**Kick-off: laser welding robot arm**

Our buyers are pipe fabricators who run their own machines and pay for every repair. They weld flanges to pipes by hand and can't find enough welders. They want a jointed robot arm that carries a laser welding head and feeds filler wire into the seam, working at two stations, one on each side of it. We expect 150 a year, at a middle price. An hour of standstill costs them more than a slightly dearer part.

What it must do:
- Carry 10 kg at the tool mount, welding head included.
- Reach 1,250 mm from the base axis to the wrist centre, and swing 150° either way.
- Turn the main joints at 190°/s or more, and the wrist joints at 400°/s or more.
- Keep the beam within 0.3 mm of a taught seam, with beads 2 to 5 mm wide.
- Weigh no more than 180 kg, fully equipped with a full wire spool.
- Work in spatter, fume and grinding dust. The head's protective glass must be changeable at the machine within five minutes.

What it must fit:
- Floor plates with four M16 anchors on 236 x 280 mm.
- A 3 kW laser with a 17 mm armoured fibre and QBH plug. The fibre may not bend tighter than a 100 mm radius.
- EN ISO 544 spools up to S300, with 1.2 to 1.6 mm wire.
- Other tools, through an ISO 9409-1-50-4-M6 mount.
- Cooling water at 4 bar and argon at 1 bar, in 6 mm hose.
- A separate cabinet with 200 V three-phase drives and 24 V.

Hoses and cables close to the seam must not snag on the pipes.

We are a machine builder with milling, turning and spur gear cutting. We have no machine that generates any other gear teeth, and work too long for our mill has to go on the router.

# The design

**What a pipe seam asks of the arm**

1. *Six axes.* Three place the wrist. Three more tilt the beam and keep the wire leading round the pipe; five would leave the wire trailing on part of the seam.

2. *Load cases.* The worst static case is the arm stretched level with 10 kg. I estimate the lower arm at 17 kg, elbow 19, forearm 12, wrist with tool flange 3, and feeder with mast 5. With the load up to 1.51 m out, the shoulder sees some 510 N m and the elbow joint about 180 N m. At the wrist I take the load's centre 165 mm from the last axis and 180 mm from the tilting axis.

3. *Lengths.* The shoulder stands 150 mm ahead of the base axis, the lower arm is 600 mm, and the wrist lies 640 mm out and 200 mm up from the elbow. Reach is 150 + 600 + √(640² + 200²) = 1,420 mm.

**Where the heavy things ride**

4. *Spool on the turret, feeder on the elbow.* A full spool weighs 15.65 kg. At the elbow it would add 15.65 × 9.81 × 0.6 = 92 N m to the shoulder; on the turret it adds none. A feeder at the head would use up payload. On the elbow it pushes wire straight into the forearm's bore.

5. *No balancer.* A spring or gas cylinder would relieve the shoulder, but it is one more wearing part for the owner. The J2 drive is rated at 600 N m, so it carries the 510 directly.

**Getting services through a moving wrist**

6. *Hollow forearm and wrist.* Outside hoses are easier to replace but catch on pipes. Water, gas and head cables therefore run through J4, cross the wrist in a folding 34 mm conduit and leave through the tool flange.

7. *J5 and J6 motors in the forearm.* Motors at the elbow would balance better, but their concentric shafts would fill the J4 bore, which is only 32 mm inside its acetal bushes.

8. *Wrist carried from one side.* A fork would be stiffer, but its second arm would stand where the conduit passes.

9. *Fibre over a mast.* At a 100 mm radius the fibre can't turn inside the wrist. It is clamped on turret and lower arm, then slides through a 28 mm flared eye on the mast. The wire liner also crosses the wrist outside. Both can still snag.

**Six drives: need against capacity**

10. Motor torque times ratio is before losses.
- *J1:* no gravity load on a level floor. 4 N m × 130 = 520 N m, rated 400. At an estimated 75 kg m² stretched out, the 1,100 N m peak reaches 210°/s in 0.25 s. A hollow reducer leaves a 46 mm cable tube.
- *J2:* needs 510; 6.4 × 121 = 774, rated 600.
- *J3:* needs 180; 2.4 × 126 = 302, rated 245. J1 to J3 use cycloidal reducers with their own main bearings.
- *J4:* needs 10 × 9.81 × 0.244 = 24 for the load, and under 10 more for the off-centre forearm; 1.27 × 61.7 = 78, rated 55. Its angular contact bearings stand 135 mm apart; the front one sees about 1.1 kN at standstill, against 14 kN.
- *J5:* needs up to 10 × 9.81 × (0.18 + 0.8 × 0.165) = 31, because 40/50 of J6's torque reacts on it through the bevels, and some 1.5 more for the wrist's own 3 kg, centred about 50 mm out; 1.27 × 42 × 0.63 = 34 through a hypoid set, rated 28. One crossed roller bearing, rated 20.9 kN, carries the wrist; load and wrist tilt it with some 30 N m, or 2 × 30 / 0.065 m = 0.9 kN.
- *J6:* needs 10 × 9.81 × 0.165 = 16; 0.64 × 47.6 × 0.61 = 18.6, rated 18.

11. *Hypoids for J5 and J6.* They give 25.5 and 18.5 to 1 in one right-angle step, and J6's ring nests inside J5's. We buy them lapped. At J5's 75 N m peak the pinion thrust is about 75 / 0.0245 m = 3.1 kN (the arm is the 6.03 mm lead × 25.5 / 2π), so a preloaded bearing pair, 7 kN each, takes it. The sets don't lock themselves; motor brakes hold the wrist.

12. *Play.* J4's output gear is split. Eight springs of 54 N on a 45 mm radius turn the halves apart with about 20 N m, and beyond that in one direction play returns. J4 can need 34, so each spring must give 34 / (8 × 0.045) = 94 N. J6's bevels are shimmed to 0.05 mm, which is ±0.13 mm at the beam.

**Links light enough to swing**

13. *Castings.* Milling a 767 mm lower arm from solid wastes most of the billet, and a weldment needs straightening. At 150 a year, sand patterns suit. Lower arm, elbow, forearm and wrist are cored A356. The lower arm's waist is about 94 x 50 mm with 6 mm walls, a section modulus of some 33 cm³, so J2's 1,500 N m peak bends it to about 45 MPa, against a yield of some 165 in T6; fatigue at its core holes is still to be worked out. No joint has to lift base and turret, so they are cast iron and ductile iron.

14. *End stops.* J1's two mild steel blocks meet on pads, and their horns bend in a full-speed crash and are renewed. J2 and J3 stop with 20 mm pins on urethane; whether these survive such a crash must be calculated.

**A bead wider than the beam**

15. Two galvanometers move the beam. At 200 mm focal length even a 5 mm sweep needs only ±0.36° of mirror turn; weaving the arm would be slower and shake it. Focus lies 14 mm below the nozzle. The tight place is the upper end of the tip's bore, 64 mm above the focus, where the beam is still 7 × 64 / 200 = 2.2 mm across. A straight 6 mm bore would limit the sweep to about 4.3 mm, so the bore widens evenly from 6 mm at the mouth to 8 mm at that end. A 5 mm sweep takes 2.2 + 5 × 3.8 / 4.3 = 6.6 mm there, and the rest is room for the beam's faint edge. O-rings and gaskets shut out dust. The protective glass sits in a drawer held by two screws.

**Making**
- Castings: 3 mm stock, drafted sides, seats milled. The lower arm is clamped through both hubs on the router.
- Covers: moulded ABS, 3 mm walls, drafted. The moulds pay back only over several years.
- Spur gears: turned, hobbed and hardened. Bevels: teeth milled singly on a dividing head, then lapped as a pair.
- Head blocks, motor plate, J4 gear cover and J6 gear case: milled 6061, dowelled where axes must line up.
- Brackets, hub caps and sheet plates: laser cut, some bent.
- Bought: motors with brakes and absolute encoders, reducers, hypoids, bearings, seals, optics, feeder, conduit and plugs.

**Cables**
The sockets sit on one plate at the base's rear. The harness loops on a sheet pan, rises through J1, follows the lower arm in clamps, the last of them close to the J3 axis, and bows from there into the elbow. A swivel in the wrist lets J6's twist run back up the conduit.

**Assembly and service**
1. Fit encoder board, pan, cable tube, J1 reducer and centre gear to the base; add turret and J1 motor.
2. Add J2 reducer and motor, then the lower arm.
3. Build the elbow on a bench and bolt it on. Add forearm, J4 gears and gear cover.
4. Pull the made-up harness in through the base's rear window.
5. Slide in the bench-built wrist, stopping 80 mm short to plug the J5 motor.
6. Fit conduit, mast, feeder, spool and head, then covers and fibre. Zero each axis by its notches.

The main gear chambers have a grease nipple and a plugged outlet each; the small J6 gear case has neither.

**Check against the brief**
- 10 kg: missed on J5 in the worst wrist pose, 32 N m against 28 rated, though its motor gives 34 at an assumed friction of 0.1. The J5 hypoid set must be rated for at least 35, a tenth over the need; its maker has to work out the size, which may enlarge the wrist, and the motor must be checked against the new set's friction. Met statically on the other axes, on estimated masses; J6 has 16 against 18 N m, but at a friction of 0.14 its motor gives only 16, so its set's friction must be confirmed too.
- Reach: met, 1,420 mm. Swing: met, ±170°, with the stations at ±78°.
- Speed: met. J2 is slowest of the main joints at 190°/s (its motor allows 27,000 / 121 = 223); J4 and J5 run at 400, J6 at 600. When J5 and J6 turn together the adverse way, at 400 each, J6's motor has to make 38.1 × (400 + 400 / 0.8) / 6 = 5,715 rpm, so it is a 6,000 rpm one. With 5,000 rpm, J5 at 400 would leave J6 only (30,000 / 38.1 - 400) × 0.8 = 310.
- Beam within 0.3 mm: to be tested. J6's bevels alone take ±0.13, and J5's hypoid play reaches the beam 472 / 32.5 = 14.5 times larger, so all play must first be added up.
- Beads of 2 to 5 mm: to be tested at the wide end. The nozzle passes the full 5 mm sweep.
- 180 kg: met at an estimated 160 kg, to be weighed.
- Anchors on 236 x 280 mm, tool mount (four M6 on 50 mm), QBH fibre plug, S300 spools (300 mm in a 308 mm guard) and 6 mm hoses (fittings for 10 bar against 4): met.
- Supply of 200 V and 24 V: met for drives, brakes and feeder. Open for the encoders' 5 V, for which the cabinet needs a converter, and for the head's 15 V and 12 V and its gas valve's 24 V: the buyer must be asked whether the laser's cabinet gives them.
- Wire: met from 1.2 to 1.6 mm. The guide tube at the nozzle is 3 x 0.5 mm, with a bore of 3 - 2 × 0.5 = 2 mm; a 0.7 mm wall would leave 1.6 mm, and thick wire would jam.
- Fibre radius of 100 mm: met in the welding position laid out, to be tested over full travel.
- Glass in five minutes: to be tested. Dust, fume and spatter: to be tested.
- Snagging: missed for fibre, liner, the wrist conduit (its arch stands over 40 mm above the housing), the nozzle's gas hose and the lines that loop from the tool flange to the head, which all stay outside. A smooth guard on the head must cover the gas hose, those loops and the liner's lower end, and leave the glass drawer free; its shape has to be worked out, and its weight counts in the 10 kg. The fibre, the conduit and the rest of the liner shift as the wrist turns, so the guard can't enclose them, and each taught path must be tried slowly for snags.
- Price: not costed; to be done before release.

Weak spots still open: the wrist lines bend to about 28 mm radius, where long life at full stroke would ask 38. The conduit's arch must be widened to that, or the buyer asked to take them as a wear item. The controller must keep the mast off the turret and the head off the forearm near some ends of travel.

The model that follows doesn't yet have the stronger J5 hypoid set, the stronger J4 springs and the guard on the head; all must be in before its release.

design.py (build123d, millimetres) builds the pieces and their assembly, and ends with product, the parts list, where each made piece names the folder of its shop programs. Its other words: bodies: what moves as one, the first standing still; joins: how the copies of a body hold; joints: a tree, each at 0 in the pose drawn; stops: copies that meet at the end of a range; couples: gears, screws, belts and cables; springs: their two ends; cables: drawn only; order: each copy with the way it comes from, and how far; show: about six seconds of the product at work; stands: false if it is held, hung or bolted down; mounted: what a wall, door or bench holds; slings: cloth or cord fast to two bodies; yearly: how many are made in a year; spec: the ratings, loads, sizes and flows of such a product; drives: what moves each axis; tools: tool points with their payload; harnesses: wires and cables with their ends, holds and runs, cut to length; tolerances: datums, sizes and fits that matter, by piece. Part 1 of 7:

FILE: design.py
"""Laser welding robot: a six-axis hollow-wrist arm with wobble head, wire feeder, spool and fibre mast.

Each link has its own frame: x forward, y to the robot's left, z up, with the lower arm upright and the forearm level.
"""
import math
from bisect import bisect
from functools import cache
from itertools import accumulate, combinations
from typing import NamedTuple

from build123d import *


# ---------------------------------------------------------------- axes
SHOULDER_OUT, SHOULDER_UP = 150, 450  # J2 from J1 and from the floor
ARM, RISE, FOREARM, FLANGE = 600, 200, 640, 100  # J2 to J3, J3 up to J4, J3 out to J5, J5 to the flange
BEAM_OUT = 165  # the laser beam from J6
POSE = {"J1": -3, "J2": -11, "J3": 15, "J4": 0, "J5": 93, "J6": 0}
# The controller's interference zones keep the mast off the turret near J3's lower end, and the head off the forearm near J5's ends
RANGE = {"J1": (-170, 170), "J2": (-90, 160), "J3": (-175, 85), "J4": (-190, 190), "J5": (-140, 140), "J6": (-270, 270)}

BASE = Rot(0, 0, -90)
TURRET = BASE * Rot(0, 0, POSE["J1"])
LOWER = TURRET * Pos(SHOULDER_OUT, 0, SHOULDER_UP) * Rot(0, POSE["J2"], 0)
ELBOW = LOWER * Pos(0, 0, ARM) * Rot(0, POSE["J3"], 0)
FORE = ELBOW * Pos(FOREARM, 0, RISE) * Rot(POSE["J4"], 0, 0)  # at the wrist centre
WRIST = FORE * Rot(0, POSE["J5"] - 90, 0)  # the flange looks along -z
TOOL = WRIST * Pos(0, 0, -FLANGE) * Rot(0, 0, POSE["J6"])
HEAD = TOOL * Pos(BEAM_OUT, 0, 0)

# ---------------------------------------------------------------- features
X, Y, Z = Vector(1, 0, 0), Vector(0, 1, 0), Vector(0, 0, 1)
O = Vector(0, 0, 0)
HERE = Location()
CUT, KEEP = Mode.SUBTRACT, Mode.INTERSECT
UP = (Align.CENTER, Align.CENTER, Align.MIN)
SLIP = 0.04  # what a pilot is under its bore
SNUG = 0.005  # and a ground one that centres a gear
TIGHT = 0.01  # what a seat is under the bearing that is pressed into it
LEAD = 0.5  # lead-in chamfers
NIP = 0.2  # what a seat is shorter than the ring that is clamped on it
SHIM = 0.5  # shims are chosen at assembly, and drawn at their middle size
HEX_PRESS = 0.03  # what a hexagon shaft is over the hub that is pressed on it
# thread: pitch, clearance hole, head, counterbore, hexagon socket
METRIC = {3: (0.5, 3.4, 5.5, 6.5, 2.5), 4: (0.7, 4.5, 7, 8.5, 3), 5: (0.8, 5.5, 8.5, 9.5, 4), 6: (1, 6.6, 10, 11.5, 5), 8: (1.25, 9, 13, 15, 6), 10: (1.5, 11, 16, 18, 8)}


def at(point, way=Z, turn=0):
    """The place at a point with its z along a way."""
    way = Vector(way).normalized()
    across = Y if abs(way.X) > 0.7 else X
    return Plane(origin=Vector(point), x_dir=across - way * across.dot(way), z_dir=way).location * Rot(0, 0, turn)


def spot(place, *point):
    return (place * Pos(*point)).position


def heading(place, way):
    return spot(place, *way) - place.position


def polar(radius, angle, centre=(0, 0)):
    return centre[0] + radius * math.cos(math.radians(angle)), centre[1] + radius * math.sin(math.radians(angle))


def circle_of(point, way, circle, angles, start=0):
    """Points on a bolt circle: so many evenly, or at the angles listed."""
    angles = [start + 360 * k / angles for k in range(angles)] if isinstance(angles, int) else angles
    return [spot(at(point, way), *polar(circle / 2, a), 0) for a in angles]


def rect(u0, u1, v0, v1):
    return [(u0, v0), (u1, v0), (u1, v1), (u0, v1)]


def both_sides(corners):
    """Half an outline, and its mirror image about v = 0."""
    return [*corners, *((c[0], -c[1], *c[2:]) for c in corners[::-1] if c[1])]


def octagon(half, corner):
    return both_sides([(half, half - corner), (half - corner, half), (corner - half, half), (-half, half - corner)])


def hexagon(flats):
    return [polar(flats / math.sqrt(3), 60 * k) for k in range(6)]


def inset(corners, gap):
    """The outline moved inward by a gap."""
    points = [Vector(*c[:2]) for c in corners]
    hand = math.copysign(1, sum(a.cross(b).Z for a, b in zip(points, points[1:] + points[:1])))
    out = []
    for k, (p, c) in enumerate(zip(points, corners)):
        a, b = (Z.cross(side.normalized()) * hand for side in (p - points[k - 1], points[(k + 1) % len(points)] - p))
        q = p + (a + b) * (gap / (1 + a.dot(b)))
        out.append((q.X, q.Y, *(max(r - gap, 1) if r else 0 for r in c[2:])))
    return out


def outline(axis, level, corners, radius=0):
    """A face across an axis through corners (u, v) or (u, v, radius); u, v are the other two axes in order."""
    points = [Vector({"x": (level, c[0], c[1]), "y": (c[0], level, c[1]), "z": (c[0], c[1], level)}[axis]) for c in corners]
    turns = []
    for k, (p, c) in enumerate(zip(points, corners)):
        r = c[2] if len(c) > 2 else radius
        a, b = (points[k - 1] - p).normalized(), (points[(k + 1) % len(points)] - p).normalized()
        half = math.acos(max(-1, a.dot(b))) / 2
        turns.append((p + a * (r / math.tan(half)), p + (a + b).normalized() * (r / math.sin(half) - r), p + b * (r / math.tan(half))) if r else (p,))
    edges = []
    for turn, following in zip(turns, turns[1:] + turns[:1]):
        edges += [Edge.make_three_point_arc(*turn)] if len(turn) > 1 else []
        edges.append(Edge.make_line(turn[-1], following[0]))
    return Face(Wire(edges))


def slab(axis, start, end, corners, radius=0, mode=Mode.ADD):
    """An outline extruded along an axis."""
    return extrude(outline(axis, min(start, end), corners, radius), abs(end - start), dir={"x": X, "y": Y, "z": Z}[axis], mode=mode)


def faceted(axis, rows, radius=0, mode=Mode.ADD):
    """A ruled loft through outlines (level, corners)."""
    add(Solid.make_loft([outline(axis, level, corners, radius).outer_wire() for level, corners in rows], ruled=True), mode=mode)


def block(x0, x1, y0, y1, z0, z1, mode=Mode.ADD):
    slab("z", z0, z1, rect(x0, x1, y0, y1), mode=mode)


def rod(points, way, d, length, mode=Mode.ADD):
    """Cylinders from points along a way; cones if d is a pair."""
    with Locations(*(at(p, way) for p in (points if isinstance(points, list) else [points]))):
        if isinstance(d, tuple):
            Cone(d[0] / 2, d[1] / 2, length, align=UP, mode=mode)
        else:
            Cylinder(d / 2, length, align=UP, mode=mode)


def spun(profile, mode=Mode.ADD):
    """A profile of (radius, z) revolved about z."""
    return revolve(outline("y", 0, profile), Axis.Z, mode=mode)


def stairs(start, steps):
    """Profile points of steps (diameter, z where it ends); a pair of diameters is a cone."""
    points = []
    for d, end in steps:
        first, last = d if isinstance(d, tuple) else (d, d)
        points += [p for p in ((first / 2, start), (last / 2, end)) if p not in points[-1:]]
        start = end
    return points


def turned(start, outside, inside=None, edge=LEAD, mode=Mode.ADD):
    """A round piece from z = start by its outside and inside steps, its square edges chamfered."""
    points = [Vector(*p) for p in stairs(start, outside) + stairs(start, inside or [(0, outside[-1][1])])[::-1]]
    profile, rim = [], len(stairs(start, outside))
    for k, p in enumerate(points):
        a, b = points[k - 1] - p, points[(k + 1) % len(points)] - p
        sunk = k >= rim and p.X < 18 and start < p.Y < outside[-1][1]  # steps in a drilled hole stay square
        sharp = edge and p.X and not sunk and abs(a.dot(b)) < 1e-9 and b.cross(a).Z > 0 and min(a.length, b.length) > 2 * edge
        profile += [p + a.normalized() * edge, p + b.normalized() * edge] if sharp else [p]
    spun([(p.X, p.Y) for p in profile], mode)


def bore(points, way, *steps, lead=0, on=HERE):
    """Stepped holes (diameter, depth) from points along a way; on is the place of the piece in its link."""
    wall = stairs(0, steps)
    mouth = [(wall[0][0] + lead, 0), (wall[0][0], lead)] if lead else wall[:1]
    tool = Solid.revolve(outline("y", 0, [(0, 0), *mouth, *wall[1:], (0, steps[-1][1])]), 360, Axis.Z)
    add([on.inverse() * at(p, way) * tool for p in (points if isinstance(points, list) else [points])], mode=CUT)


class Bolts(NamedTuple):
    """Cap screws through one piece into another. The spots lie on the tapped face, way points to the heads, grip is the length clamped."""
    size: int
    length: int
    grip: float
    way: Vector
    spots: list

    @property
    def thread(self):
        return self.length - self.grip + 2 * METRIC[self.size][0]


def clear(bolts, sink=0, on=HERE):
    """Clearance holes, with counterbores that reach so far above the heads' seats."""
    _, hole, _, counterbore, _ = METRIC[bolts.size]
    bore(bolts.spots, bolts.way, (hole, bolts.grip), *([(counterbore, bolts.grip + sink)] if sink else []), on=on)


def tap(bolts, through=0, on=HERE):
    """Tapped holes: blind with the drill's run-out, or through a wall so thick."""
    pitch = METRIC[bolts.size][0]
    steps = [(bolts.size, through)] if through else [(bolts.size, bolts.thread), (bolts.size - pitch, bolts.thread + 2 * pitch)]
    bore(bolts.spots, -bolts.way, *steps, on=on)


class Dowels(NamedTuple):
    """Pins that are pressed into one piece by half their length. The spots lie on its face, and way points out of it."""
    d: int
    length: int
    way: Vector
    spots: list


def press_holes(dowels, on=HERE):
    bore(dowels.spots, -dowels.way, (dowels.d, dowels.length / 2), (dowels.d - 0.2, dowels.length / 2 + 2), on=on)


def slip_holes(dowels, through=0, on=HERE):
    """The reamed holes of the piece that the pins locate: blind, or through a wall so thick."""
    deep = dowels.length / 2 + 1
    bore(dowels.spots, dowels.way, *([(dowels.d + 0.02, through)] if through else [(dowels.d + 0.02, deep), (dowels.d - 0.2, deep + 2)]), on=on)


NOTCH_WIDE, NOTCH_DEEP, NOTCH_LONG = 3, 2, 14  # each joint has a pair of notches that a blade enters together at the axis's zero


def notch(mark):
    """A slot in a face, from a place along its x and out over the edge."""
    with BuildSketch(Plane(mark)) as slot:
        with Locations((NOTCH_LONG / 2, 0)):
            SlotCenterToCenter(NOTCH_LONG, NOTCH_WIDE)
    extrude(slot.sketch, -NOTCH_DEEP, mode=CUT)


class Teeth(NamedTuple):
    module: float
    count: int
    shift: float = 0

    @property
    def tip(self):
        return self.module * (self.count + 2 + 2 * self.shift)

    @property
    def backlash(self):
        return 0.05 * self.module


def centres(a, b):
    return a.module * (a.count + b.count) / 2


def meshed(driver, turn, line, driven):
    """The turn of a gear whose driver stands at that turn and sees it along that line."""
    return line + 180 + (180 + (line - turn) * driver.count) / driven.count


def cut_teeth(teeth, start, end):
    """Involute gaps of 20 degrees round z, with a tooth on +x."""
    m, n, shift = teeth
    pressure = math.radians(20)
    base, root, tip = m * n / 2 * math.cos(pressure), m * (n / 2 - 1.25 + shift), teeth.tip / 2 + 0.05

    def flank(radius, side):
        roll = math.acos(min(1, base / radius))
        half = (math.pi / 2 + 2 * shift * math.tan(pressure) - teeth.backlash / m) / n + math.tan(pressure) - pressure - math.tan(roll) + roll
        return Vector(*polar(radius, 180 / n + side * (180 / n - math.degrees(half))), start)

    foot = max(base, root)
    edges = [Edge.make_three_point_arc(flank(foot, s), flank((foot + tip) / 2, s), flank(tip, s)) for s in (-1, 1)]
    edges += [Edge.make_line(flank(root, s), flank(foot, s)) for s in (-1, 1) if foot > root]
    edges += [Edge.make_line(flank(root, -1), flank(root, 1)), Edge.make_three_point_arc(flank(tip, -1), flank(tip + 0.3, 0), flank(tip, 1))]
    gap = Solid.extrude(Face(Wire(edges)), Z * (end - start))
    add([Rot(0, 0, 360 * k / n) * gap for k in range(n)], mode=CUT)


KEYS = {8: (2, 1), 11: (4, 1.8), 19: (6, 2.8), 22: (6, 2.8)}  # DIN 6885 by shaft: width, depth in the hub


def keyway(d, start, end):
    width, depth = KEYS[d]
    block(0, d / 2 + depth, -width / 2, width / 2, start, end, CUT)


def key_floor(d):
    return d / 2 + KEYS[d][1] - 0.2 - KEYS[d][0]


def key_on(d, middle, length, mode=Mode.ADD):
    """A round-ended key on the +x side of a shaft, or its seat."""
    with BuildSketch(Plane.YZ.offset(key_floor(d))) as seat:
        with Locations((0, middle)):
            SlotOverall(length, KEYS[d][0], rotation=90)
    extrude(seat.sketch, KEYS[d][0], mode=mode)


# ---------------------------------------------------------------- flowing bodies
def section(x, y0, y1, z0, z1, n, mid, slope, side):
    """The outline across X at x: y0 to y1 wide at height mid, z0 to z1 high. n: 2 an ellipse, 3 full, 6 nearly square; (above, below) if they differ. Both halves lean in from mid by slope, the draft."""
    y, half, edges = (y0 + y1) / 2, (y1 - y0) / 2, []
    for high, power in zip((z1 - mid, z0 - mid), n if isinstance(n, tuple) else (n, n)):
        if abs(high) < 1e-6:
            edges.append(Edge.make_line((x, y1, mid), (x, y0, mid)))
            continue
        lean = min(slope * abs(high), 0.6 * half)
        turns = [k * math.pi / 400 for k in range(401)]
        rise = [abs(math.sin(t)) ** (2 / power) if 0 < k < 400 else 0 for k, t in enumerate(turns)]
        fine = [Vector(x, y + (half - lean * r) * math.copysign(abs(math.cos(t)) ** (2 / power), math.cos(t)), mid + high * r) for t, r in zip(turns, rise)]
        run = [0, *accumulate((b - a).length for a, b in zip(fine, fine[1:]))]
        spots = [(bisect(run, s := run[-1] * k / 12) - 1, s) for k in range(1, 12)]
        points = [fine[0], *(fine[i] + (fine[i + 1] - fine[i]) * ((s - run[i]) / (run[i + 1] - run[i])) for i, s in spots), fine[-1]]
        ways = [Vector(0, -lean, way * high).normalized() * (run[-1] / 12) for way in (1, -1)]
        edges.append(Edge.make_spline(points, ways, parameters=list(range(13)), scale=False))
    return Wire([edges[side < 0], Edge.make_line((x, y0, mid), (x, y1, mid))] if side else edges)


def rounded(s, depth, how):
    """Rows that close the end s over depth: a "dome", a barrel about "y" or "z" (which narrows at its tip, for draft), or "flat" with an edge of that radius."""
    x, y0, y1, z0, z1, n, mid = s
    y, out = (y0 + y1) / 2, []
    for f in (0.12, 0.2, 0.3, 0.4, 0.5, 0.6, 0.7, 0.8, 0.87, 0.93, 0.97, 0.99, 1):
        fy, fz = {"dome": (f, f), "y": (1, f), "z": (f, 1 - (1 - f) ** 4 * 1.3), "flat": (1, 1)}[how]
        edge = abs(depth) * (1 - f) * (how == "flat")
        out.append((x + depth * (1 - math.sqrt(1 - f * f)), y + (y0 - y) * fy + edge, y + (y1 - y) * fy - edge, mid + (z0 - mid) * fz + edge, mid + (z1 - mid) * fz - edge, n, mid))
    return out


def even(rows):
    """Rows at even steps, on curves that pass through the given ones and never overshoot them: a loft through uneven sections bulges."""
    flat = [(*r[:5], *(r[5] if isinstance(r[5], tuple) else (r[5], r[5])), r[6]) for r in rows]
    steps = [math.hypot(b[0] - a[0], max(abs(v - u) for u, v in zip(a[1:5], b[1:5]))) for a, b in zip(flat, flat[1:])]
    rates = [[(v - u) / h for u, v in zip(a, b)] for a, b, h in zip(flat, flat[1:], steps)]
    slopes = [rates[0], *([2 * p * q / (p + q) if p * q > 0 else 0 for p, q in zip(a, b)] for a, b in zip(rates, rates[1:])), rates[-1]]
    out, count = [], min(max(round(sum(steps) / 15), 20), 40)
    for i in range(count):
        s, k = i * sum(steps) / (count - 1), 0
        while k < len(steps) - 1 and s > steps[k]:
            s, k = s - steps[k], k + 1
        t, h = s / steps[k], steps[k]
        r = [(1 + 2 * t) * (1 - t) ** 2 * a + t * (1 - t) ** 2 * h * p + t * t * (3 - 2 * t) * b + t * t * (t - 1) * h * q for a, b, p, q in zip(flat[k], flat[k + 1], slopes[k], slopes[k + 1])]
        out.append((*r[:5], (r[5], r[6]), r[7]))
    return out


def laid(rows, wall, start, end, past):
    rows = [(*r[:5], r[5] if len(r) > 5 else 2.5, r[6] if len(r) > 6 else (r[3] + r[4]) / 2) for r in rows]
    if wall:
        slope = lambda k, i: (rows[min(k + 1, len(rows) - 1)][i] - rows[max(k - 1, 0)][i]) / (rows[min(k + 1, len(rows) - 1)][0] - rows[max(k - 1, 0)][0])
        rows = [(r[0], *(r[i] + wall * math.hypot(1, slope(k, i)) * (1 if i % 2 else -1) for i in range(1, 5)), *r[5:]) for k, r in enumerate(rows)]
    for way, how in ((1, start), (-1, end)):
        first, rest = (rows[0], rows[1:]) if way > 0 else (rows[-1], rows[-2::-1])
        first = (first[0] + way * (wall if how else -past * bool(wall)), *first[1:])
        rows = ((rounded(first, way * max(how[0] - wall, 1), how[1]) if how else [first]) + rest)[::way]
    return even(rows)


def body(rows, wall=0.0, start=None, end=None, side=0, past=1.0, draft=1.5, at=Plane.XY):
    """A smooth solid along X through rows (x, y0, y1, z0, z1, n, mid); n and mid may be left off; mid = z0 (a flat bottom) is for solid bodies with square or dome ends only.
    start, end: (depth, "dome", "y", "z" or "flat") closes that end inside the first or last x, round or with an edge radius, and the next row lies further in than depth; None cuts it square and leaves it open.
    With wall: the room inside, which runs past an open end. side: 1 or -1 gives only what lies above or below mid; a room then reaches 1 past it, so that a half shell is the one less the other. at: where X, Y and Z lie."""
    rows = [(*r[:6], r[6] - side * bool(wall)) for r in laid(rows, wall, start, end, past)]
    near = [(rows[max(k - 1, 0)], rows[min(k + 1, len(rows) - 1)]) for k in range(len(rows))]
    steep = [min(math.hypot(1, max(abs(b[1] - a[1]), abs(b[2] - a[2])) / (b[0] - a[0])), 4) for a, b in near]
    return Solid.make_loft([at * section(*r, math.tan(math.radians(draft)) * s, side) for r, s in zip(rows, steep)])


# ---------------------------------------------------------------- standard parts and bought units
@cache
def make_screw(size, length):
    _, _, head, _, socket = METRIC[size]
    with BuildPart() as screw:
        turned(-length, [(size, 0), (head, size)], edge=size / 10)
        slab("z", size / 2, size, hexagon(socket), mode=CUT)
    return screw.part


@cache
def make_set_screw(size, length):
    with BuildPart() as screw:
        turned(-length, [(size, 0)], edge=size / 10)
        slab("z", -size / 2, 0, hexagon(size / 2), mode=CUT)
    return screw.part


@cache
def make_nut(size, flats, high):
    with BuildPart() as nut:
        slab("z", 0, high, hexagon(flats))
        bore(O, Z, (size, high))
    return nut.part


CORD, GLAND = 2, 1.5  # O-rings of the gear chambers, free and squeezed
THIN_CORD, THIN_GLAND = 1.5, 1.2  # those of the optics
GASKET, GASKET_GAP = 1, 0.8  # flat rubber, free and squeezed


@cache
def make_o_ring(d, cord=CORD):
    with BuildPart() as ring:
        Torus((d + cord) / 2, cord / 2)
    return ring.part


def o_ring_groove(d, start):
    spun(rect(d / 2 - 0.4, d / 2 + CORD + 0.4, start, start + GLAND), CUT)


@cache
def make_plain_ring(inside, outside, high, edge=0):
    with BuildPart() as ring:
        turned(0, [(outside, high)], [(inside, high)], edge)
    return ring.part


@cache
def make_dowel(d, length):
    with BuildPart() as pin:
        turned(0, [(d, length)])
    return pin.part


@cache
def make_key(d, length):
    with BuildPart() as key:
        key_on(d, 0, length)
    return key.part


@cache
def make_standoff(size, length, flats):
    with BuildPart() as post:
        slab("z", 0, length, hexagon(flats))
        rod(O, -Z, size, 2 * size)
        bore(Z * length, -Z, (size, 2.5 * size))
    return post.part


@cache
def make_grease_nipple():
    with BuildPart() as nipple:
        turned(-5.5, [(6, 0), (6, 3), ((6, 4.2), 6), ((4.2, 6.5), 8), ((6.5, 4), 10)], edge=0)
        slab("z", 0, 3, [polar(4, 60 * k) for k in range(6)])
    return nipple.part


@cache
def make_hose_fitting():
    with BuildPart() as fitting:
        turned(-4, [(5, 0), (10, 14), (8, 15), (10.5, 17)], [(2.5, 4), (6, 17)], 0)
        slab("z", 0, 3.5, [polar(6, 60 * k) for k in range(6)])
        bore(O, Z, (2.5, 4))
    return fitting.part


class Spring(NamedTuple):
    wire: float
    outer: float
    active_coils: int
    free_length: float
    fitted_length: float


def make_spring(spring):
    return make_plain_ring(spring.outer - 2 * spring.wire, spring.outer, spring.fitted_length)


class Bearing(NamedTuple):
    name: str
    bore: float
    outside: float
    width: float
    rim: float  # outside of the inner ring
    grams: float


BALL_698 = Bearing("BEARING 698", 8, 19, 6, 11.5, 7)
PINION_BEARING = Bearing("angular contact ball bearing 7200 B for paired mounting with preload, 10 x 30 x 9, 7 kN", 10, 30, 9, 17, 30)
CROSS_BEARING = Bearing("angular contact ball bearing 7202 B for paired mounting with preload, 15 x 35 x 11, 8.8 kN", 15, 35, 11, 22.5, 45)
J4_BEARING = Bearing("angular contact ball bearing 7816, 80 x 100 x 10, 14 kN, sealed", 80, 100, 10, 90, 150)
J5_BEARING = Bearing("crossed roller bearing 50 x 80 x 13, split outer ring, 20.9 kN, sealed", 50, 80, 13, 63.8, 270)
J6_BEARING = Bearing("crossed roller bearing 60 x 76 x 8, split outer ring, 8.7 kN, sealed", 60, 76, 8, 66.5, 90)


def race(bearing, gap):
    """The line between a bearing's rings, with the row of balls or rollers as a ridge."""
    r, middle, ridge = bearing.rim / 2 + gap, bearing.width / 2, 0 if bearing.name.startswith("BEARING") else bearing.width / 4
    return [(r, 0), *([(r, middle - ridge), (r + ridge, middle), (r, middle + ridge)] if ridge else []), (r, bearing.width)]


@cache
def make_inner_ring(bearing):
    r, w = bearing.bore / 2, bearing.width
    with BuildPart() as ring:
        spun([(r, 0.3), (r + 0.3, 0), *race(bearing, 0), (r + 0.3, w), (r, w - 0.3)])
    return ring.part


@cache
def make_outer_ring(bearing):
    r, w = bearing.outside / 2, bearing.width
    with BuildPart() as ring:
        spun([(r, 0.3), (r - 0.3, 0), *race(bearing, 0.05), (r - 0.3, w), (r, w - 0.3)])
    return ring.part


@cache
def make_shaft_seal(d, outside, width):
    r, room = d / 2, (outside - d) / 2
    lips = [(0.93, 0), (1, 0.1), (1, 0.9), (0.93, 1), (0.74, 1), (0.72, 0.28), (0.34, 0.28), (0.4, 0.85), (0.25, 0.95), (0, 0.76), (0, 0.68), (0.2, 0.28), (0.22, 0)]
    with BuildPart() as seal:
        spun([(r + a * room, b * width) for a, b in lips])
    return seal.part


SMALL_CLIP, LARGE_CLIP, CLIP_LEGS = 17, 25, 2.2


def clip_eye(d):
    return Vector(-d / 2 - 8.5, 0, d / 2 + 2.8)


@cache
def make_p_clip(d):
    """Rubber-lined P-clip about its screw; the bundle runs along y."""
    with BuildPart() as clip:
        rod(clip_eye(d) - Y * 7.5, Y, d + 5.4, 15)
        slab("z", 0, CLIP_LEGS, [(clip_eye(d).X, -7.5), (7.5, -7.5, 6), (7.5, 7.5, 6), (clip_eye(d).X, 7.5)])
        rod(clip_eye(d) - Y * 8, Y, d, 16, CUT)
        bore(O, Z, (6.4, CLIP_LEGS))
    return clip.part


class Servo(NamedTuple):
    """An AC servomotor with brake and absolute encoder: flange on z = 0, shaft along +z, sockets on the +x side."""
    name: str
    grams: float
    frame: float
    length: float
    flange: float
    pilot: float
    circle: float
    screw: int
    shaft: float
    reach: float
    out: Vector  # the way that its plugs come out
    power: Vector  # the mouths of its sockets
    signal: Vector

    def bolts(self, place, length, corners=(45, 135, 225, 315)):
        return Bolts(self.screw, length, self.flange, heading(place, -Z), [spot(place, *polar(self.circle / 2, a), 0) for a in corners])


# J1's sockets stand 15 off the frame, which leaves 4.5 round an M17 plug
J1_MOTOR = Servo("AC servomotor 200 V 1.2 kW, 4 N m, 5000 rpm, 24 V brake 8 N m, absolute encoder", 5600, 110, 148, 12, 95, 130, 8, 19, 32, -Y, Vector(70, 26, -74), Vector(70, 14, -48))
J2_MOTOR = Servo("AC servomotor 200 V 2 kW, 6.4 N m, 4500 rpm, 24 V brake 12 N m, absolute encoder", 7800, 130, 152, 13, 110, 145, 8, 22, 42, X, Vector(77, -18, -28), Vector(77, -18, -52))
J3_MOTOR = Servo("AC servomotor 200 V 750 W, 2.4 N m, 5000 rpm, 24 V brake 3.8 N m, absolute encoder", 2900, 80, 128, 8, 70, 90, 6, 19, 40, -Y, Vector(52, 6, -82), Vector(52, 6, -100))
J4_MOTOR = Servo("AC servomotor 200 V 400 W, 1.27 N m, 5000 rpm, 24 V brake 1.6 N m, absolute encoder", 1500, 60, 110, 7, 50, 70, 4, 11, 20, Y, Vector(40, -16, -52), Vector(40, -16, -70))
J6_MOTOR = Servo("AC servomotor 200 V 200 W, 0.64 N m, 6000 rpm, 24 V brake 1.6 N m, absolute encoder", 1150, 60, 96, 7, 50, 70, 4, 8, 26, -Z, Vector(35, -8, -26), Vector(35, 8, -26))
J5_MOTOR = J6_MOTOR._replace(name="AC servomotor 200 V 400 W, 1.27 N m, 5000 rpm, 24 V brake 1.3 N m, absolute encoder, shaft 8", grams=1500, length=110)
MOTOR_PILOT, STATOR_END, BRAKE_END = 3, 0.58, 0.82  # the pilot's height; where stator and brake end, as shares of the length
MOTOR_SEAT, MOTOR_RING = MOTOR_PILOT + GLAND, Pos(0, 0, MOTOR_PILOT + GLAND / 2)  # an O-ring lies between the pilot and the floor of its seat


def motor_section(motor, less=0):
    """The square frame, its corners grooved for the screws."""
    half, groove = motor.frame / 2 - less, motor.circle / math.sqrt(8) - METRIC[motor.screw][3] / 2
    quarter = [(half, groove - 1), (groove, groove), (groove - 1, half)]
    return [tuple(Vector(*p).rotate(Axis.Z, 90 * k))[:2] for k in range(4) for p in quarter]


@cache
def make_motor_stator(motor):
    back = -motor.length * STATOR_END
    with BuildPart() as stator:
        slab("z", -motor.flange, 0, octagon(motor.frame / 2, motor.frame / 20))
        slab("z", back, -motor.flange, motor_section(motor))
        rod(O, Z, motor.pilot - SLIP, MOTOR_PILOT)
        reach = motor.power.X - motor.frame / 2
        with Locations(*(at(p - motor.out * 6, motor.out) for p in (motor.power, motor.signal))):  # sockets
            Box(*((14, 18) if motor.out == X else (2 * reach + 1, 22 if motor is J1_MOTOR else 15)), 12)
        bore(Z * back, Z, (motor.frame * 0.5, -back - motor.flange), (motor.shaft + 0.1, MOTOR_PILOT - back))
        bore(motor.bolts(HERE, 0).spots, -Z, (motor.screw if motor is J4_MOTOR else METRIC[motor.screw][1], motor.flange))
    return stator.part


@cache
def make_motor_brake(motor):
    with BuildPart() as brake:
        slab("z", -motor.length * BRAKE_END, -motor.length * STATOR_END, motor_section(motor, 1))
        bore(Z * -motor.length * STATOR_END, -Z, (motor.shaft + 0.1, motor.length * 0.08), (motor.frame * 0.7, motor.length * 0.14), (motor.shaft + 0.1, motor.length))
    return brake.part


@cache
def make_motor_encoder(motor):
    front = -motor.length * BRAKE_END
    with BuildPart() as cap:
        faceted("z", [(z, octagon(motor.frame * share, motor.frame * 0.2)) for z, share in ((-motor.length, 0.36), (3 - motor.length, 0.39), (front, 0.4))])
        bore(Z * front, -Z, (motor.frame * 0.55, motor.length * 0.1))
    return cap.part


@cache
def make_motor_rotor(motor):
    d, long = motor.shaft, motor.length
    with BuildPart() as rotor:  # code disc, brake disc, magnets, shaft
        turned(-long * 0.88, [(motor.frame * 0.5, -long * 0.86), (d, -long * 0.71), (motor.frame * 0.66, -long * 0.67), (d, 0.1 - long * STATOR_END),
                              (motor.frame * 0.5 - 1, -motor.flange - 0.1), (d - 0.02, motor.reach)], edge=0.3)
        key_on(d, motor.reach - 1 - 0.6 * d, 1.2 * d)
        bore(Z * motor.reach, -Z, (3, 9))
    return rotor.part


def reducer_race(d, low, high, gap=0):
    """Steps of the face between a reducer's carrier and case, with its two rows of balls as ridges."""
    d, quarter = d + gap, (high - low) / 4
    return [step for row in (low + quarter, high - quarter) for step in ((d, row - 3), ((d, d + 5), row), ((d + 5, d), row + 3))] + [(d, high)]


# ================================================================ the skin: castings as poured, and covers
STOCK = 3  # machining stock on castings
WALL = 3  # moulded covers

# ---------------------------------------------------------------- base
FOOT_LONG, FOOT_WIDE, FOOT_HIGH = 283, 334, 20
BASE_TOP, BASE_REAR = 236, -196
FLOOR_HOLES = [Vector(118 * a, 140 * b, 0) for a in (1, -1) for b in (1, -1)]  # for M16 anchors
FOOT_BOSS = 3
CHIN = 64  # the nose overhangs the foot in full from this height
# z, front, half width of the front, x where the side begins, half width, x where it ends, rear, half width of the rear
PEDESTAL = [(10, 139.5, 113.3, 30, 148, -66, -132, 103.5), (25, 139, 113, 30, 147.7, -66, -131.7, 103.2), (CHIN, 187, 105, 30, 147, -66, -131, 102.8),
            (165, 185, 103, 30, 145, -66, -129, 101.5), (199, 184, 102, 30, 134, -64, -121, 100.5), (215, 132, 96, 30, 123, -58, -114, 82), (222, 112, 66, 30, 116, -52, -110, 66)]
PEDESTAL_ROOM = [(-STOCK, 122, 108, 28, 140, -62, -124, 100), (26, 126, 107, 28, 139.7, -62, -123.7, 99.7), (68, 179, 98.5, 28, 139, -62, -123, 99),
                 (162, 177, 96.5, 28, 137, -62, -121, 98), (192, 176, 95, 28, 127, -60, -114, 96), (214, 96, 66, 28, 106, -46, -98, 56)]
REAR_WINDOW = rect(-88, 88, 26, 128)
BOARD_SEAT, BOARD_HOLES = Vector(74, 0, 200), (148, 48)  # the encoder board hangs under the roof
BOARD_BOSSES = [BOARD_SEAT + Vector(b * BOARD_HOLES[1] / 2, a * BOARD_HOLES[0] / 2, 0) for a in (1, -1) for b in (1, -1)]
EARTH_LUG, EARTH_LUGS = 10, [Vector(-150, y, 76) for y in (-80, 80)]  # behind the window


def pedestal(rows):
    return [(z, both_sides([(front, nose), (begin, half), (finish, half), (rear, tail)])) for z, front, nose, begin, half, finish, rear, tail in rows]


@cache
def base_outside():
    foot = rect(-FOOT_LONG / 2, FOOT_LONG / 2, -FOOT_WIDE / 2, FOOT_WIDE / 2)
    with BuildPart() as casting:
        faceted("z", [(-STOCK, foot), (FOOT_HIGH, inset(foot, 0.6))], 6)
        rod([p + Z * (FOOT_HIGH - 1) for p in FLOOR_HOLES], Z, (44, 42), FOOT_BOSS + 1)
        faceted("z", pedestal(PEDESTAL), 14)
        rod((0, 0, 210), Z, (224, 214), BASE_TOP + STOCK - 210)  # seat of the J1 reducer
        faceted("z", [(210, rect(70, 136.6, -78, 78)), (BASE_TOP + STOCK, rect(72, 135, -48, 48))], 4)  # lug for the J1 stop
        faceted("z", [(-STOCK, rect(-201.3, -100, -107, 107)), (146, rect(-198.6, -100, -104, 104)), (150, rect(-195, -100, -100, 100))], 5)  # connector box
        faceted("z", [(12, rect(-92, -22, -155, 155)), (158, rect(-89, -25, -152, 152)), (200, rect(-86, -28, -138, 138))], 5)  # side pads
    return casting.part


@cache
def base_core():
    with BuildPart() as core:
        faceted("z", pedestal(PEDESTAL_ROOM), 10)
        slab("z", -STOCK, 141, rect(BASE_REAR + 12, -90, -96, 96), 8)
        slab("x", -210, -170, REAR_WINDOW, 10)
        rod(BOARD_BOSSES, Z, (12, 14), 20, CUT)
        for p in EARTH_LUGS:
            slab("x", p.X, p.X + EARTH_LUG, rect(p.Y - math.copysign(8, p.Y), p.Y + math.copysign(30, p.Y), p.Z - 8, p.Z + 8), 5, CUT)
    return core.part


@cache
def chin_print():
    """The print of the outer core, which forms the undercut between nose and foot."""
    plan = both_sides([(205, 174), (10, 174)])
    with BuildPart() as seat:
        faceted("z", [(-STOCK, inset(plan, -2)), (CHIN + 4, plan)], 8)
    return seat.part


# ---------------------------------------------------------------- turret
J2_AT = Vector(SHOULDER_OUT, 0, SHOULDER_UP)
TABLE_LOW, TABLE_PAD, TABLE_SIDE, TABLE_D = 296, 334, 116, 224
UPRIGHT_IN, UPRIGHT_OUT = 22, 48  # the reducer's face and the motor's; the mould parts at the second
UPRIGHT = [(30, 300, 4), (120, 300, 4), (250, 400, 96), (250, 550, 96), (44, 550, 96)]
TABLE = [(122, 48, 0), (110.5, -20, 0), (0, -60, 0), (-79.5, -79.5, 0), (-144, -34, 12), (-152, 48, 0), (-148, 119, 6), (20, 119, 60), (100, 80, 40)]
GEAR_WELL, GEAR_WELL_TOP, J2_WELL = 168, 318, 104


@cache
def turret_outside():
    with BuildPart() as casting:
        slab("z", 285, 335, TABLE)
        rod((0, 0, 285), Z, TABLE_D, 50)
        slab("x", -160, 160, [(-115, 294.5), (UPRIGHT_OUT, 291), (125, 293), (125, 329), (UPRIGHT_OUT, 331), (-115, 327)], mode=KEEP)  # draft
        faceted("y", [(-12, rect(-142, -28, 320, 336)), (UPRIGHT_OUT, rect(-148, -25, 320, 338)), (110, rect(-144, -28, 320, 336))], 2)  # J1 motor pad
        faceted("y", [(UPRIGHT_IN - STOCK, inset(UPRIGHT, 0.8)), (UPRIGHT_OUT, UPRIGHT), (UPRIGHT_OUT + STOCK, inset(UPRIGHT, 0.3))])
        faceted("y", [(UPRIGHT_OUT, rect(38, 112, 310, 380)), (78, rect(40, 78, 310, 333))], 4)  # gusset
    return casting.part


@cache
def turret_core():
    with BuildPart() as core:
        rod((0, 0, 280), Z, GEAR_WELL - 2 * STOCK, GEAR_WELL_TOP - STOCK - 280)
        rod(J2_AT - Y * 5, Y, J2_WELL - 2 * STOCK, 80)
    return core.part


# Outlines about J2, from the lower front over the top: at the rim, where the front and then the top begin to fall away, and at the end face
SHOULDER_RIM = [(112, -60, 44), (109, 54, 70), (56, 114, 66), (-54, 114, 66), (-110, 56, 66), (-110, -62, 30), (-72, -116, 30), (18, -116, 70)]
SHOULDER_BROW = [(106, -56, 44), (102, 52, 60), (50, 108, 50), (-50, 108, 50), (-102, 54, 50), (-102, -56, 30), (-67, -106, 30), (14, -106, 70)]
SHOULDER_CHEEK = [(96, -50, 40), (95, 49, 50), (48, 102, 44), (-50, 103, 44), (-100, 52, 44), (-100, -50, 28), (-62, -95, 28), (14, -96, 60)]
SHOULDER_FACE = [(68, -42, 30), (68, 40, 30), (36, 70, 30), (-54, 78, 30), (-92, 46, 30), (-92, -36, 24), (-54, -70, 24), (14, -74, 50)]
SHOULDER = [(y, [(SHOULDER_OUT + x, SHOULDER_UP + z, r) for x, z, r in corners]) for y, corners in (
    (UPRIGHT_IN, SHOULDER_RIM), (164, SHOULDER_BROW), (195, SHOULDER_CHEEK), (221, SHOULDER_FACE), (227, inset(SHOULDER_FACE, 13)))]
SHOULDER_WALL = [(0, WALL), (0.5, WALL), (1.6, 2.6), (2.7, 1.5), (WALL, 0.6)]  # what the room lies behind and inside each outline
# The lug at its lower front hoods the reducer's grease outlet
SHOULDER_LUG = [(UPRIGHT_IN, [(236, 448, 3), (281, 428, 10), (279, 398, 10), (226, 378, 3)]), (48, [(236, 445, 3), (277, 426, 10), (275, 399, 10), (226, 380, 3)]),
                (84, [(234, 432, 3), (252, 424, 6), (250, 404, 6), (226, 394, 3)])]

# ---------------------------------------------------------------- lower arm
ARM_LEAN = 7  # its middle plane leans outward from J2 to J3
ARM_AT = Plane(origin=(0, -40, 0), x_dir=Z.rotate(Axis.X, ARM_LEAN), z_dir=Y.rotate(Axis.X, ARM_LEAN))
# along, rear, front, outer side, inner side, fullness, parting
ARM_ROWS = [(-92, -91, 91, -26, 24, 4, 0), (12, -91, 89, -27, 26, 4, 0), (70, -82, 66, -27, 30, 4, 0), (125, -76, 36, -27, 30, 4.5, 0), (200, -86, 12, -27, 26, 5, 0),
            (330, -110, -16, -36, 14, 5, 0), (420, -116, -20, -31, 22, 5, 0), (510, -104, 0, -27, 30, 4.5, 0), (562, -86, 50, -26, 32, 4, 0), (592, -74, 68, -25, 32, 4, 0),
            (675, -70, 70, -25, 31, 4, 0)]
ARM_WALL = 6
HUB2_IN, HUB2_FLOOR, HUB2_OUT, HUB2_WELL = -28, -50, -76, 106
HUB2_RIM, HUB2_RECESS = -18, 160  # the skirt round the J2 reducer's nose
HUB3_IN, HUB3_FLOOR, HUB3_OUT, HUB3_WELL = -72, -92, -146, 86
HUBS, HUB_EYE, HUB_BOSS = [Y * HUB2_IN, Vector(0, HUB3_IN, ARM)], 18, 34  # the eyes are the datums for machining
STOP2_RADIUS, STOP3_RADIUS, STOP3_BEARING = 104, 79, 260  # of the stop pins about their axes
STOP3_AT, = circle_of((0, HUB3_IN, ARM), -Y, 2 * STOP3_RADIUS, [STOP3_BEARING])
STOP_PINS = [Vector(0, HUB2_RIM, STOP2_RADIUS), STOP3_AT]
CLIP_BOSSES = [Vector(-58, -98, 220), Vector(-78, -124, 400), Vector(-78, -134, 527), Vector(-58, -134, 527)]  # outer face
EARTH_BOSS = Vector(-80, -117, 310)
OUTER_BOSSES = [*CLIP_BOSSES, EARTH_BOSS]
DRESS_BOSSES = [Vector(-97, -68, 425), Vector(-96, -66, 380), Vector(-79, -46, 250), Vector(-70, -38, 206)]  # inner face
CORE_HOLES = [(ARM_AT.location * at((464, -58, 17)), 46), (ARM_AT.location * at((172, -30, -18), -Z), 36)]  # the core's prints leave one in each side


@cache
def arm_outside():
    with BuildPart() as inner:
        rod(Y * (HUB2_RIM - 6) + ARM_AT.z_dir * 24, -ARM_AT.z_dir, (171, 175), 70)
        rod((0, HUB3_IN + STOCK, ARM), -Y, (108, 128), 60)
        for p, d in zip(STOP_PINS, (40, 33)):
            rod(p + Y * STOCK, -Y, (d, d + 10.5), 36)
        rod([p + Y * 2 for p in DRESS_BOSSES], -Y, (12, 20), 22)
        split(bisect_by=ARM_AT.offset(2), keep=Keep.TOP)
    with BuildPart() as outer:
        rod((0, HUB2_OUT - STOCK, 0), Y, (132, 152), 60)
        rod((0, HUB3_OUT - STOCK, ARM), Y, (112, 132), 60)
        rod([p - Y * 2 for p in OUTER_BOSSES], Y, (16, 24), 20)
        split(bisect_by=ARM_AT.offset(-2), keep=Keep.BOTTOM)
    with BuildPart() as casting:
        add(body(ARM_ROWS, start=(91, "z"), end=(70, "z"), at=ARM_AT))
        add(inner.part)
        add(outer.part)
        block(-100, 100, HUB2_RIM + STOCK, 40, -110, 140, CUT)
        rod(Y * (HUB2_IN + STOCK), Y, (HUB2_RECESS - 14, HUB2_RECESS - 6), 26, CUT)
        rod([hub - Y * 10 for hub in HUBS], Y, (HUB_BOSS - 6, HUB_BOSS), 14, CUT)
    return casting.part


@cache
def arm_core():
    with BuildPart() as core:
        add(body([(125, -79, 25, -27, 28, 4.5, 0), *ARM_ROWS[4:7], (510, -107, -11, -28, 28, 4.5, 0)], ARM_WALL, start=(24, "dome"), end=(20, "dome"), at=ARM_AT))
        for place, d in CORE_HOLES:
            rod(spot(place, 0, 0, -14), heading(place, Z), d, 52)
        for hub, floor, out, well in zip(HUBS, (HUB2_FLOOR, HUB3_FLOOR), (HUB2_OUT, HUB3_OUT), (HUB2_WELL, HUB3_WELL)):
            rod((0, floor - STOCK, hub.Z), -Y, (well - 12, well - 2 * STOCK), floor - out - 2)
            rod((0, out - 1, hub.Z), -Y, (well - 2 * STOCK, well - 16), 24)
    return core.part


# ---------------------------------------------------------------- elbow
ELBOW_REAR, ELBOW_FRONT, ELBOW_SIDE, ELBOW_TOP = 20, 190, 84, 314
WEB_IN, WEB_OUT = -25, 12  # the reducer's face and the motor's; the mould parts at the second
ELBOW_ROWS = [
    (-80, [(150, 226), (158, 232), (180, 232), (191.5, 222), (191.5, 178), (180, 168), (150, 168)]),
    (-65, [(116, 244), (128, 255), (169, 255), (191.9, 243), (191.9, 153), (171, 141), (116, 141)]),
    (-63, [(18, 246), (72, 258), (168, 258), (192, 246), (192, 150), (170, 138), (18, 138)]),
    (-22, [(17.2, 270), (68, 316.2), (134, 316.2), (193, 282), (193, 112), (130, 56), (17.2, 52)]),
    (WEB_OUT, [(16.5, 271), (66, 317), (138, 317), (194, 286), (194, 74), (168, 48), (16.5, 48)]),
    (38, [(17, 268), (68, 316.4), (134, 316.4), (193.4, 276), (193.4, 75), (167, 48.6), (17, 48.6)]),
    (ELBOW_SIDE + STOCK, [(18, 228), (60, 234), (150, 234), (192.4, 210), (192.4, 76), (166, 49.6), (18, 49.6)])]
WEB = [(-52, 74, 10), (-74, -10, 60), (-52, -68, 50), (48, -68, 50), (140, 74, 4)]
MOTOR_BAY, J4_TUNNEL = rect(53, 183, 58, 146), 85
HARNESS_PORT = (152, 74)  # x, z of the cable's way into the bay


@cache
def elbow_outside():
    with BuildPart() as casting:
        faceted("y", ELBOW_ROWS, 6)
        faceted("y", [(WEB_IN - STOCK, inset(WEB, 1)), (WEB_OUT, WEB), (WEB_OUT + STOCK, inset(WEB, 0.3))])
    return casting.part


@cache
def elbow_core():
    with BuildPart() as core:
        rod((-10, 0, RISE), X, J4_TUNNEL, 230)
        rod([Vector(x, 0, RISE) for x in (-10, 168)], X, 92, 68)
        slab("y", -20, 32, [(62, 220), (162, 220), (162, 278), (136, 296), (78, 296), (62, 282)], 6)
        slab("x", 62, 145, [(-30, 190), (-38, 136), (-12, 90), (2, 90), (2, 190)], 5)
        rod((-10, 0, RISE), X, 108, 45)
        slab("y", 14, 110, MOTOR_BAY[:1] + [(163, 58), (183, 78)] + MOTOR_BAY[2:], 4)
        slab("y", 60, 110, rect(53, 146, 130, 204), 8)
    return core.part


ELBOW_RIM = [(24, 226), (138, 230), (158, 212), (188, 148), (188, 82), (162, 53), (82, 53), (62, 76), (24, 80)]
ELBOW_CROWN = [(42, 222), (116, 227), (142, 208), (164, 160), (164, 92), (142, 57), (84, 56), (64, 79), (40, 86)]
ELBOW_COVER = [(ELBOW_SIDE, ELBOW_RIM), (96, inset(ELBOW_RIM, 0.5)), (122, ELBOW_CROWN), (126, inset(ELBOW_CROWN, 5))]
MOTOR_RIM = rect(-46, 60, -46, 70)
MOTOR_COVER = [(WEB_OUT, MOTOR_RIM), (132, inset(MOTOR_RIM, 2.2)), (170, rect(-42, 56, -24, 67)), (175, rect(-37, 51, -18, 62))]

# ---------------------------------------------------------------- forearm and wrist housing
FORE_ROOT, FORE_END, FORE_SIDE, FORE_D = -433, -128, -100, 124
SCOOP = [(-256, -3, 42), (-100, -3, 0), (-100, 80, 0), (-266, 80, 0)]  # the open side in which the conduit lies
CONDUIT_PORT, CONDUIT_WAY, CONDUIT_D, PORT_D = Vector(-256, 26, 4), Vector(10, 1, 3).normalized(), 34, 56
FORE_WINDOW = rect(-372, -160, -42, 42)


def drafted(y0, y1, high, corner):
    """A box section with draft above and below z = 0."""
    return both_sides([(y0, 0, 0), (y0 + 1.5, high, corner), (y1 - 1.5, high, corner), (y1, 0, 0)])


@cache
def forearm_outside():
    with BuildPart() as casting:
        rod((FORE_ROOT - 6, 0, 0), X, FORE_D, 220)
        rod((FORE_ROOT + 214, 0, 0), X, (FORE_D, 110), 98)
        faceted("x", [(x, drafted(y, 0, high, 6)) for x, y, high in ((-428, -56, 20), (-390, -104, 54), (-146, -104, 54), (-141, -107.5, 54), (-121, -107.5, 54))])
        slab("y", -120, 80, both_sides([(FORE_ROOT - 4, 0), (FORE_ROOT - 2, 70), (FORE_END + 2, 70), (FORE_END + 4, 0)]), mode=KEEP)  # draft on the ends
        faceted("z", [(-70, inset(SCOOP, -6)), (0, SCOOP), (70, inset(SCOOP, -6))], mode=CUT)
    return casting.part


@cache
def forearm_core():
    bay = both_sides([(-93, 42), (-88, 42), (-88, 49), (-10, 49)])
    mouth = both_sides([(-93, 38.5), (-88, 47), (-88, 49), (-27, 49), (-23, 39), (-14, 36)])
    with BuildPart() as core:
        rod((FORE_ROOT + 16, 0, 0), X, FORE_D - 12, 190)
        slab("x", -384, -154, bay)
        faceted("x", [(-417, rect(-56, -10, -22, 22)), (-384, rect(-93, -10, -42, 42))])
        slab("z", -70, 70, inset(SCOOP, -11), mode=CUT)
        slab("x", -160, -100, mouth)
        slab("x", -140, -100, rect(-101, -80, -36, 36), 3)
        slab("x", -144, -130, rect(-99, -80, -2, 14), 3)
        slab("y", -125, -85, FORE_WINDOW, 12)
        rod((FORE_ROOT - 30, 0, 0), X, 30, 50)
        rod(CONDUIT_PORT - CONDUIT_WAY * 34, CONDUIT_WAY, PORT_D, 68)
    return core.part


NOSE_R, NOSE_FLAT, HOUSING_IN, HOUSING_OUT = 50, 42.5, -42, -95  # the wrist housing's round end, the flat on it beyond the J5 bearing, and its two faces
# x, outer side, inner side, half height, corner
HOUSING_ROWS = [(-133, -107.5, -5, 54, 5), (-114, -107.5, -5, 54, 5), (-108, -105, -12, 54, 22), (-93, -102, -38, 53, 21), (-54, -100, -38, 51, 13), (-30, -99, -38, 50.5, 5), (56, -99, -38, 50.5, 5)]


@cache
def housing_outside():
    with BuildPart() as casting:
        faceted("x", [(x, both_sides([(y0, 0, 0), (y0 + 1.2, h - c), (y0 + c, h), (y1 - 2, h), (y1, 0, 0)])) for x, y0, y1, h, c in HOUSING_ROWS], 3)
        slab("y", -120, 0, both_sides([(FORE_END - 4, 0), (FORE_END - 2.5, 56), (NOSE_R, NOSE_R - 2, NOSE_R - 1)]), mode=KEEP)
        faceted("z", [(z, [(NOSE_FLAT - draft, -120), (NOSE_FLAT - draft, -69, 8), (60 - draft, -43), (60, -120)]) for z, draft in ((-40, 1), (0, 0), (40, 1))], mode=CUT)
    return casting.part


@cache
def housing_core():
    with BuildPart() as core:
        rod((0, -115, 0), Y, 68, 100)
    return core.part


# ================================================================ base and J1
LIFTING_HOLES = [(Vector(-57, side * 155, z), Y * -side) for side in (1, -1) for z in (55, 125)]  # M10 in the side pads, for eyebolts or transport brackets
SIDE_HOLES = [(Vector(13, side * 147, 136), Y * -side) for side in (1, -1)]  # M6, for a cable clamp
TUBE_D, TUBE_BORE, TUBE_FLANGE, TUBE_TOP = 50, 46, 80, 325
J1_CASE_D, J1_RACE_D, J1_PILOT, J1_INPUT_TOP = 222, 172, 184, 302
J1_PINION, J1_WHEEL, J1_REDUCER = Teeth(1.5, 26), Teeth(1.5, 104), 32.5
J1_LINE = 150.5  # bearing of the motor from the axis
J1_MOTOR_AT = at((*polar(centres(J1_PINION, J1_WHEEL), J1_LINE), TABLE_PAD), -Z, 90)
J1_PINION_AT = J1_MOTOR_AT * Rot(0, 0, 90 - J1_LINE)
J1_WHEEL_AT = at(Z * J1_INPUT_TOP, Z, meshed(J1_PINION, J1_LINE + 180, J1_LINE + 180, J1_WHEEL))
J1_FACE = 12

TUBE_SCREWS = Bolts(4, 12, 4, Z, circle_of(Z * BASE_TOP, Z, 66, 4, 45))

J1_CARRIER_SCREWS = Bolts(10, 50, 32, Z, circle_of(Z * BASE_TOP, Z, 140, 8, 22.5))
J1_CASE_SCREWS = Bolts(10, 35, 18, Z, circle_of(Z * TABLE_LOW, Z, 203, (-12, 62, 78, 94, 186, 215, 260, 305)))  # all clear of the motor's O-ring
J1_WHEEL_SCREWS = Bolts(5, 12, 6, Z, circle_of(Z * J1_INPUT_TOP, Z, 73, 6))
J1_MOTOR_SCREWS = J1_MOTOR.bolts(J1_MOTOR_AT, 25)
# J1's stops are two like blocks, sunk in base and turret. Pads take a slow overrun; at full speed the mild steel horns bend at about 22 kN, take up 500 J, and are renewed
STOP1_RADIUS, STOP_WIDE, STOP_SUNK = 123, 20, 6
STOP_FOOT, STOP_HORN, HORN_PAD = (66, 16), (14, 48), (4, 22)  # length along the swing, and height
J1_STOPS = at((STOP1_RADIUS, 0, BASE_TOP - STOP_SUNK)), at((-STOP1_RADIUS, 0, TABLE_LOW + STOP_SUNK), -Z, 180)
BASE_STOP_SCREWS, TURRET_STOP_SCREWS = (Bolts(8, 20, 8, heading(place, Z), [spot(place, 0, y, 0) for y in (-23, 23)]) for place in J1_STOPS)
HORN_PADS = [J1_STOPS[0] * at((0, side * STOP_HORN[0] / 2, STOP_HORN[1] - HORN_PAD[1] / 2), Y * side) for side in (1, -1)]
J1_MARKS = at((0, 102, BASE_TOP), Z, 90), at((0, 111, TABLE_LOW), -Z, -90)
J1_RING, TUBE_RING_LOW, TUBE_SEAL = 186, BASE_TOP + 11, (TUBE_D, 62, 5)  # these close the J1 gear chamber
BOARD_SIZE, BOARD_STAND, BOARD_THICK = (158, 60), 10, 1.6
BOARD_POSTS = Bolts(3, 6, 0, -Z, BOARD_BOSSES)
BOARD_SCREWS = Bolts(3, 6, BOARD_THICK, -Z, [p - Z * BOARD_STAND for p in BOARD_BOSSES])
BOARD_AT = at(BOARD_SEAT - Z * BOARD_STAND, -Z, -90)
ENCODER_PLUGS, TRUNK_PLUG, BATTERY_PLUG = [(x, y) for y in (-16, 0, 16) for x in (22, 46)], (-40, 2), (-52, -20)  # on the board
SHEET = 3  # tie brackets and valve plate
BRIDGE_SUNK, BRIDGE_SEAT = 8, rect(100, 137.5, -22, 22)  # a recess under the foot
BRIDGE_SCREWS = Bolts(4, 10, SHEET, -Z, [Vector(130.5, y, BRIDGE_SUNK) for y in (-8, 8)])
PAN, PAN_SUNK, PAN_THICK = rect(-84, 84, -155, 155), 7, 2  # J1's cable loop glides on this sheet, clear of the floor
PAN_SCREWS = Bolts(4, 8, PAN_THICK, -Z, [Vector(x, y, PAN_SUNK) for x in (-56, 56) for y in (-148, 148)])
PLATE = 3  # connector plate
PLATE_OUTLINE = rect(-101, 101, 12, 143)
PLATE_SCREWS = Bolts(5, 12, PLATE, -X, [Vector(BASE_REAR, y, z) for y in (-76, 0, 76) for z in (19, 135)])
POWER_SOCKET, SIGNAL_SOCKET = Vector(BASE_REAR - PLATE, -36, 47), Vector(BASE_REAR - PLATE, -36, 107)  # their hoods are 57 over the levers
BATTERY_BOX, EARTH_STUD = Vector(BASE_REAR - PLATE, 52, 92), Vector(BASE_REAR, 80, 42)
PROCESS_SOCKET = Vector(BASE_REAR - PLATE, 27, 41)
UNIONS, UNION_IN = [Vector(BASE_REAR - PLATE, y, z) for y, z in ((49.5, 33.5), (58, 47.5), (66.5, 33.5))], 16  # water in, water out, gas
SOCKET_CUT = (74, 36)
SOCKET_SCREWS = Bolts(4, 8, 5, -X, [p + Vector(0, a * 41.5, b * 16) for p in (POWER_SOCKET, SIGNAL_SOCKET) for a in (1, -1) for b in (1, -1)])  # size 10B: holes on 83 x 32
BATTERY_SCREWS = Bolts(3, 8, 5, -X, [BATTERY_BOX + Vector(0, a * 31, b * 31) for a in (1, -1) for b in (1, -1)])
EARTH_SCREW, BASE_EARTH_SCREW = Bolts(5, 10, 1, X, [EARTH_STUD]), Bolts(5, 10, 1, -X, EARTH_LUGS)  # each on bare metal


def stop_foot(outer):
    """The plan of a J1 stop's foot, or of the slot for it, out to a radius from its middle."""
    return both_sides([(outer, STOP_FOOT[0] / 2, 0), (-STOP_WIDE / 2, STOP_FOOT[0] / 2, 6.5)])


def stop_slot(place):
    add(place * Solid.extrude(outline("z", 0, inset(stop_foot(40), -SLIP / 2)), Z * STOP_SUNK), mode=CUT)


@cache
def make_j1_stop():
    (foot, low), (horn, high) = STOP_FOOT, STOP_HORN
    with BuildPart() as stop:
        slab("z", 0, high, stop_foot(STOP_WIDE / 2))
        for side in (1, -1):
            slab("x", -STOP_WIDE, STOP_WIDE, [(side * horn / 2, low, 5.5), (side * foot, low), (side * foot, high), (side * horn / 2, high)], mode=CUT)
        clear(BASE_STOP_SCREWS, sink=low, on=J1_STOPS[0])
    return stop.part


@cache
def make_stop_pad(thick, high):
    with BuildPart() as pad:
        Box(STOP_WIDE, high, thick, align=UP)
    return pad.part
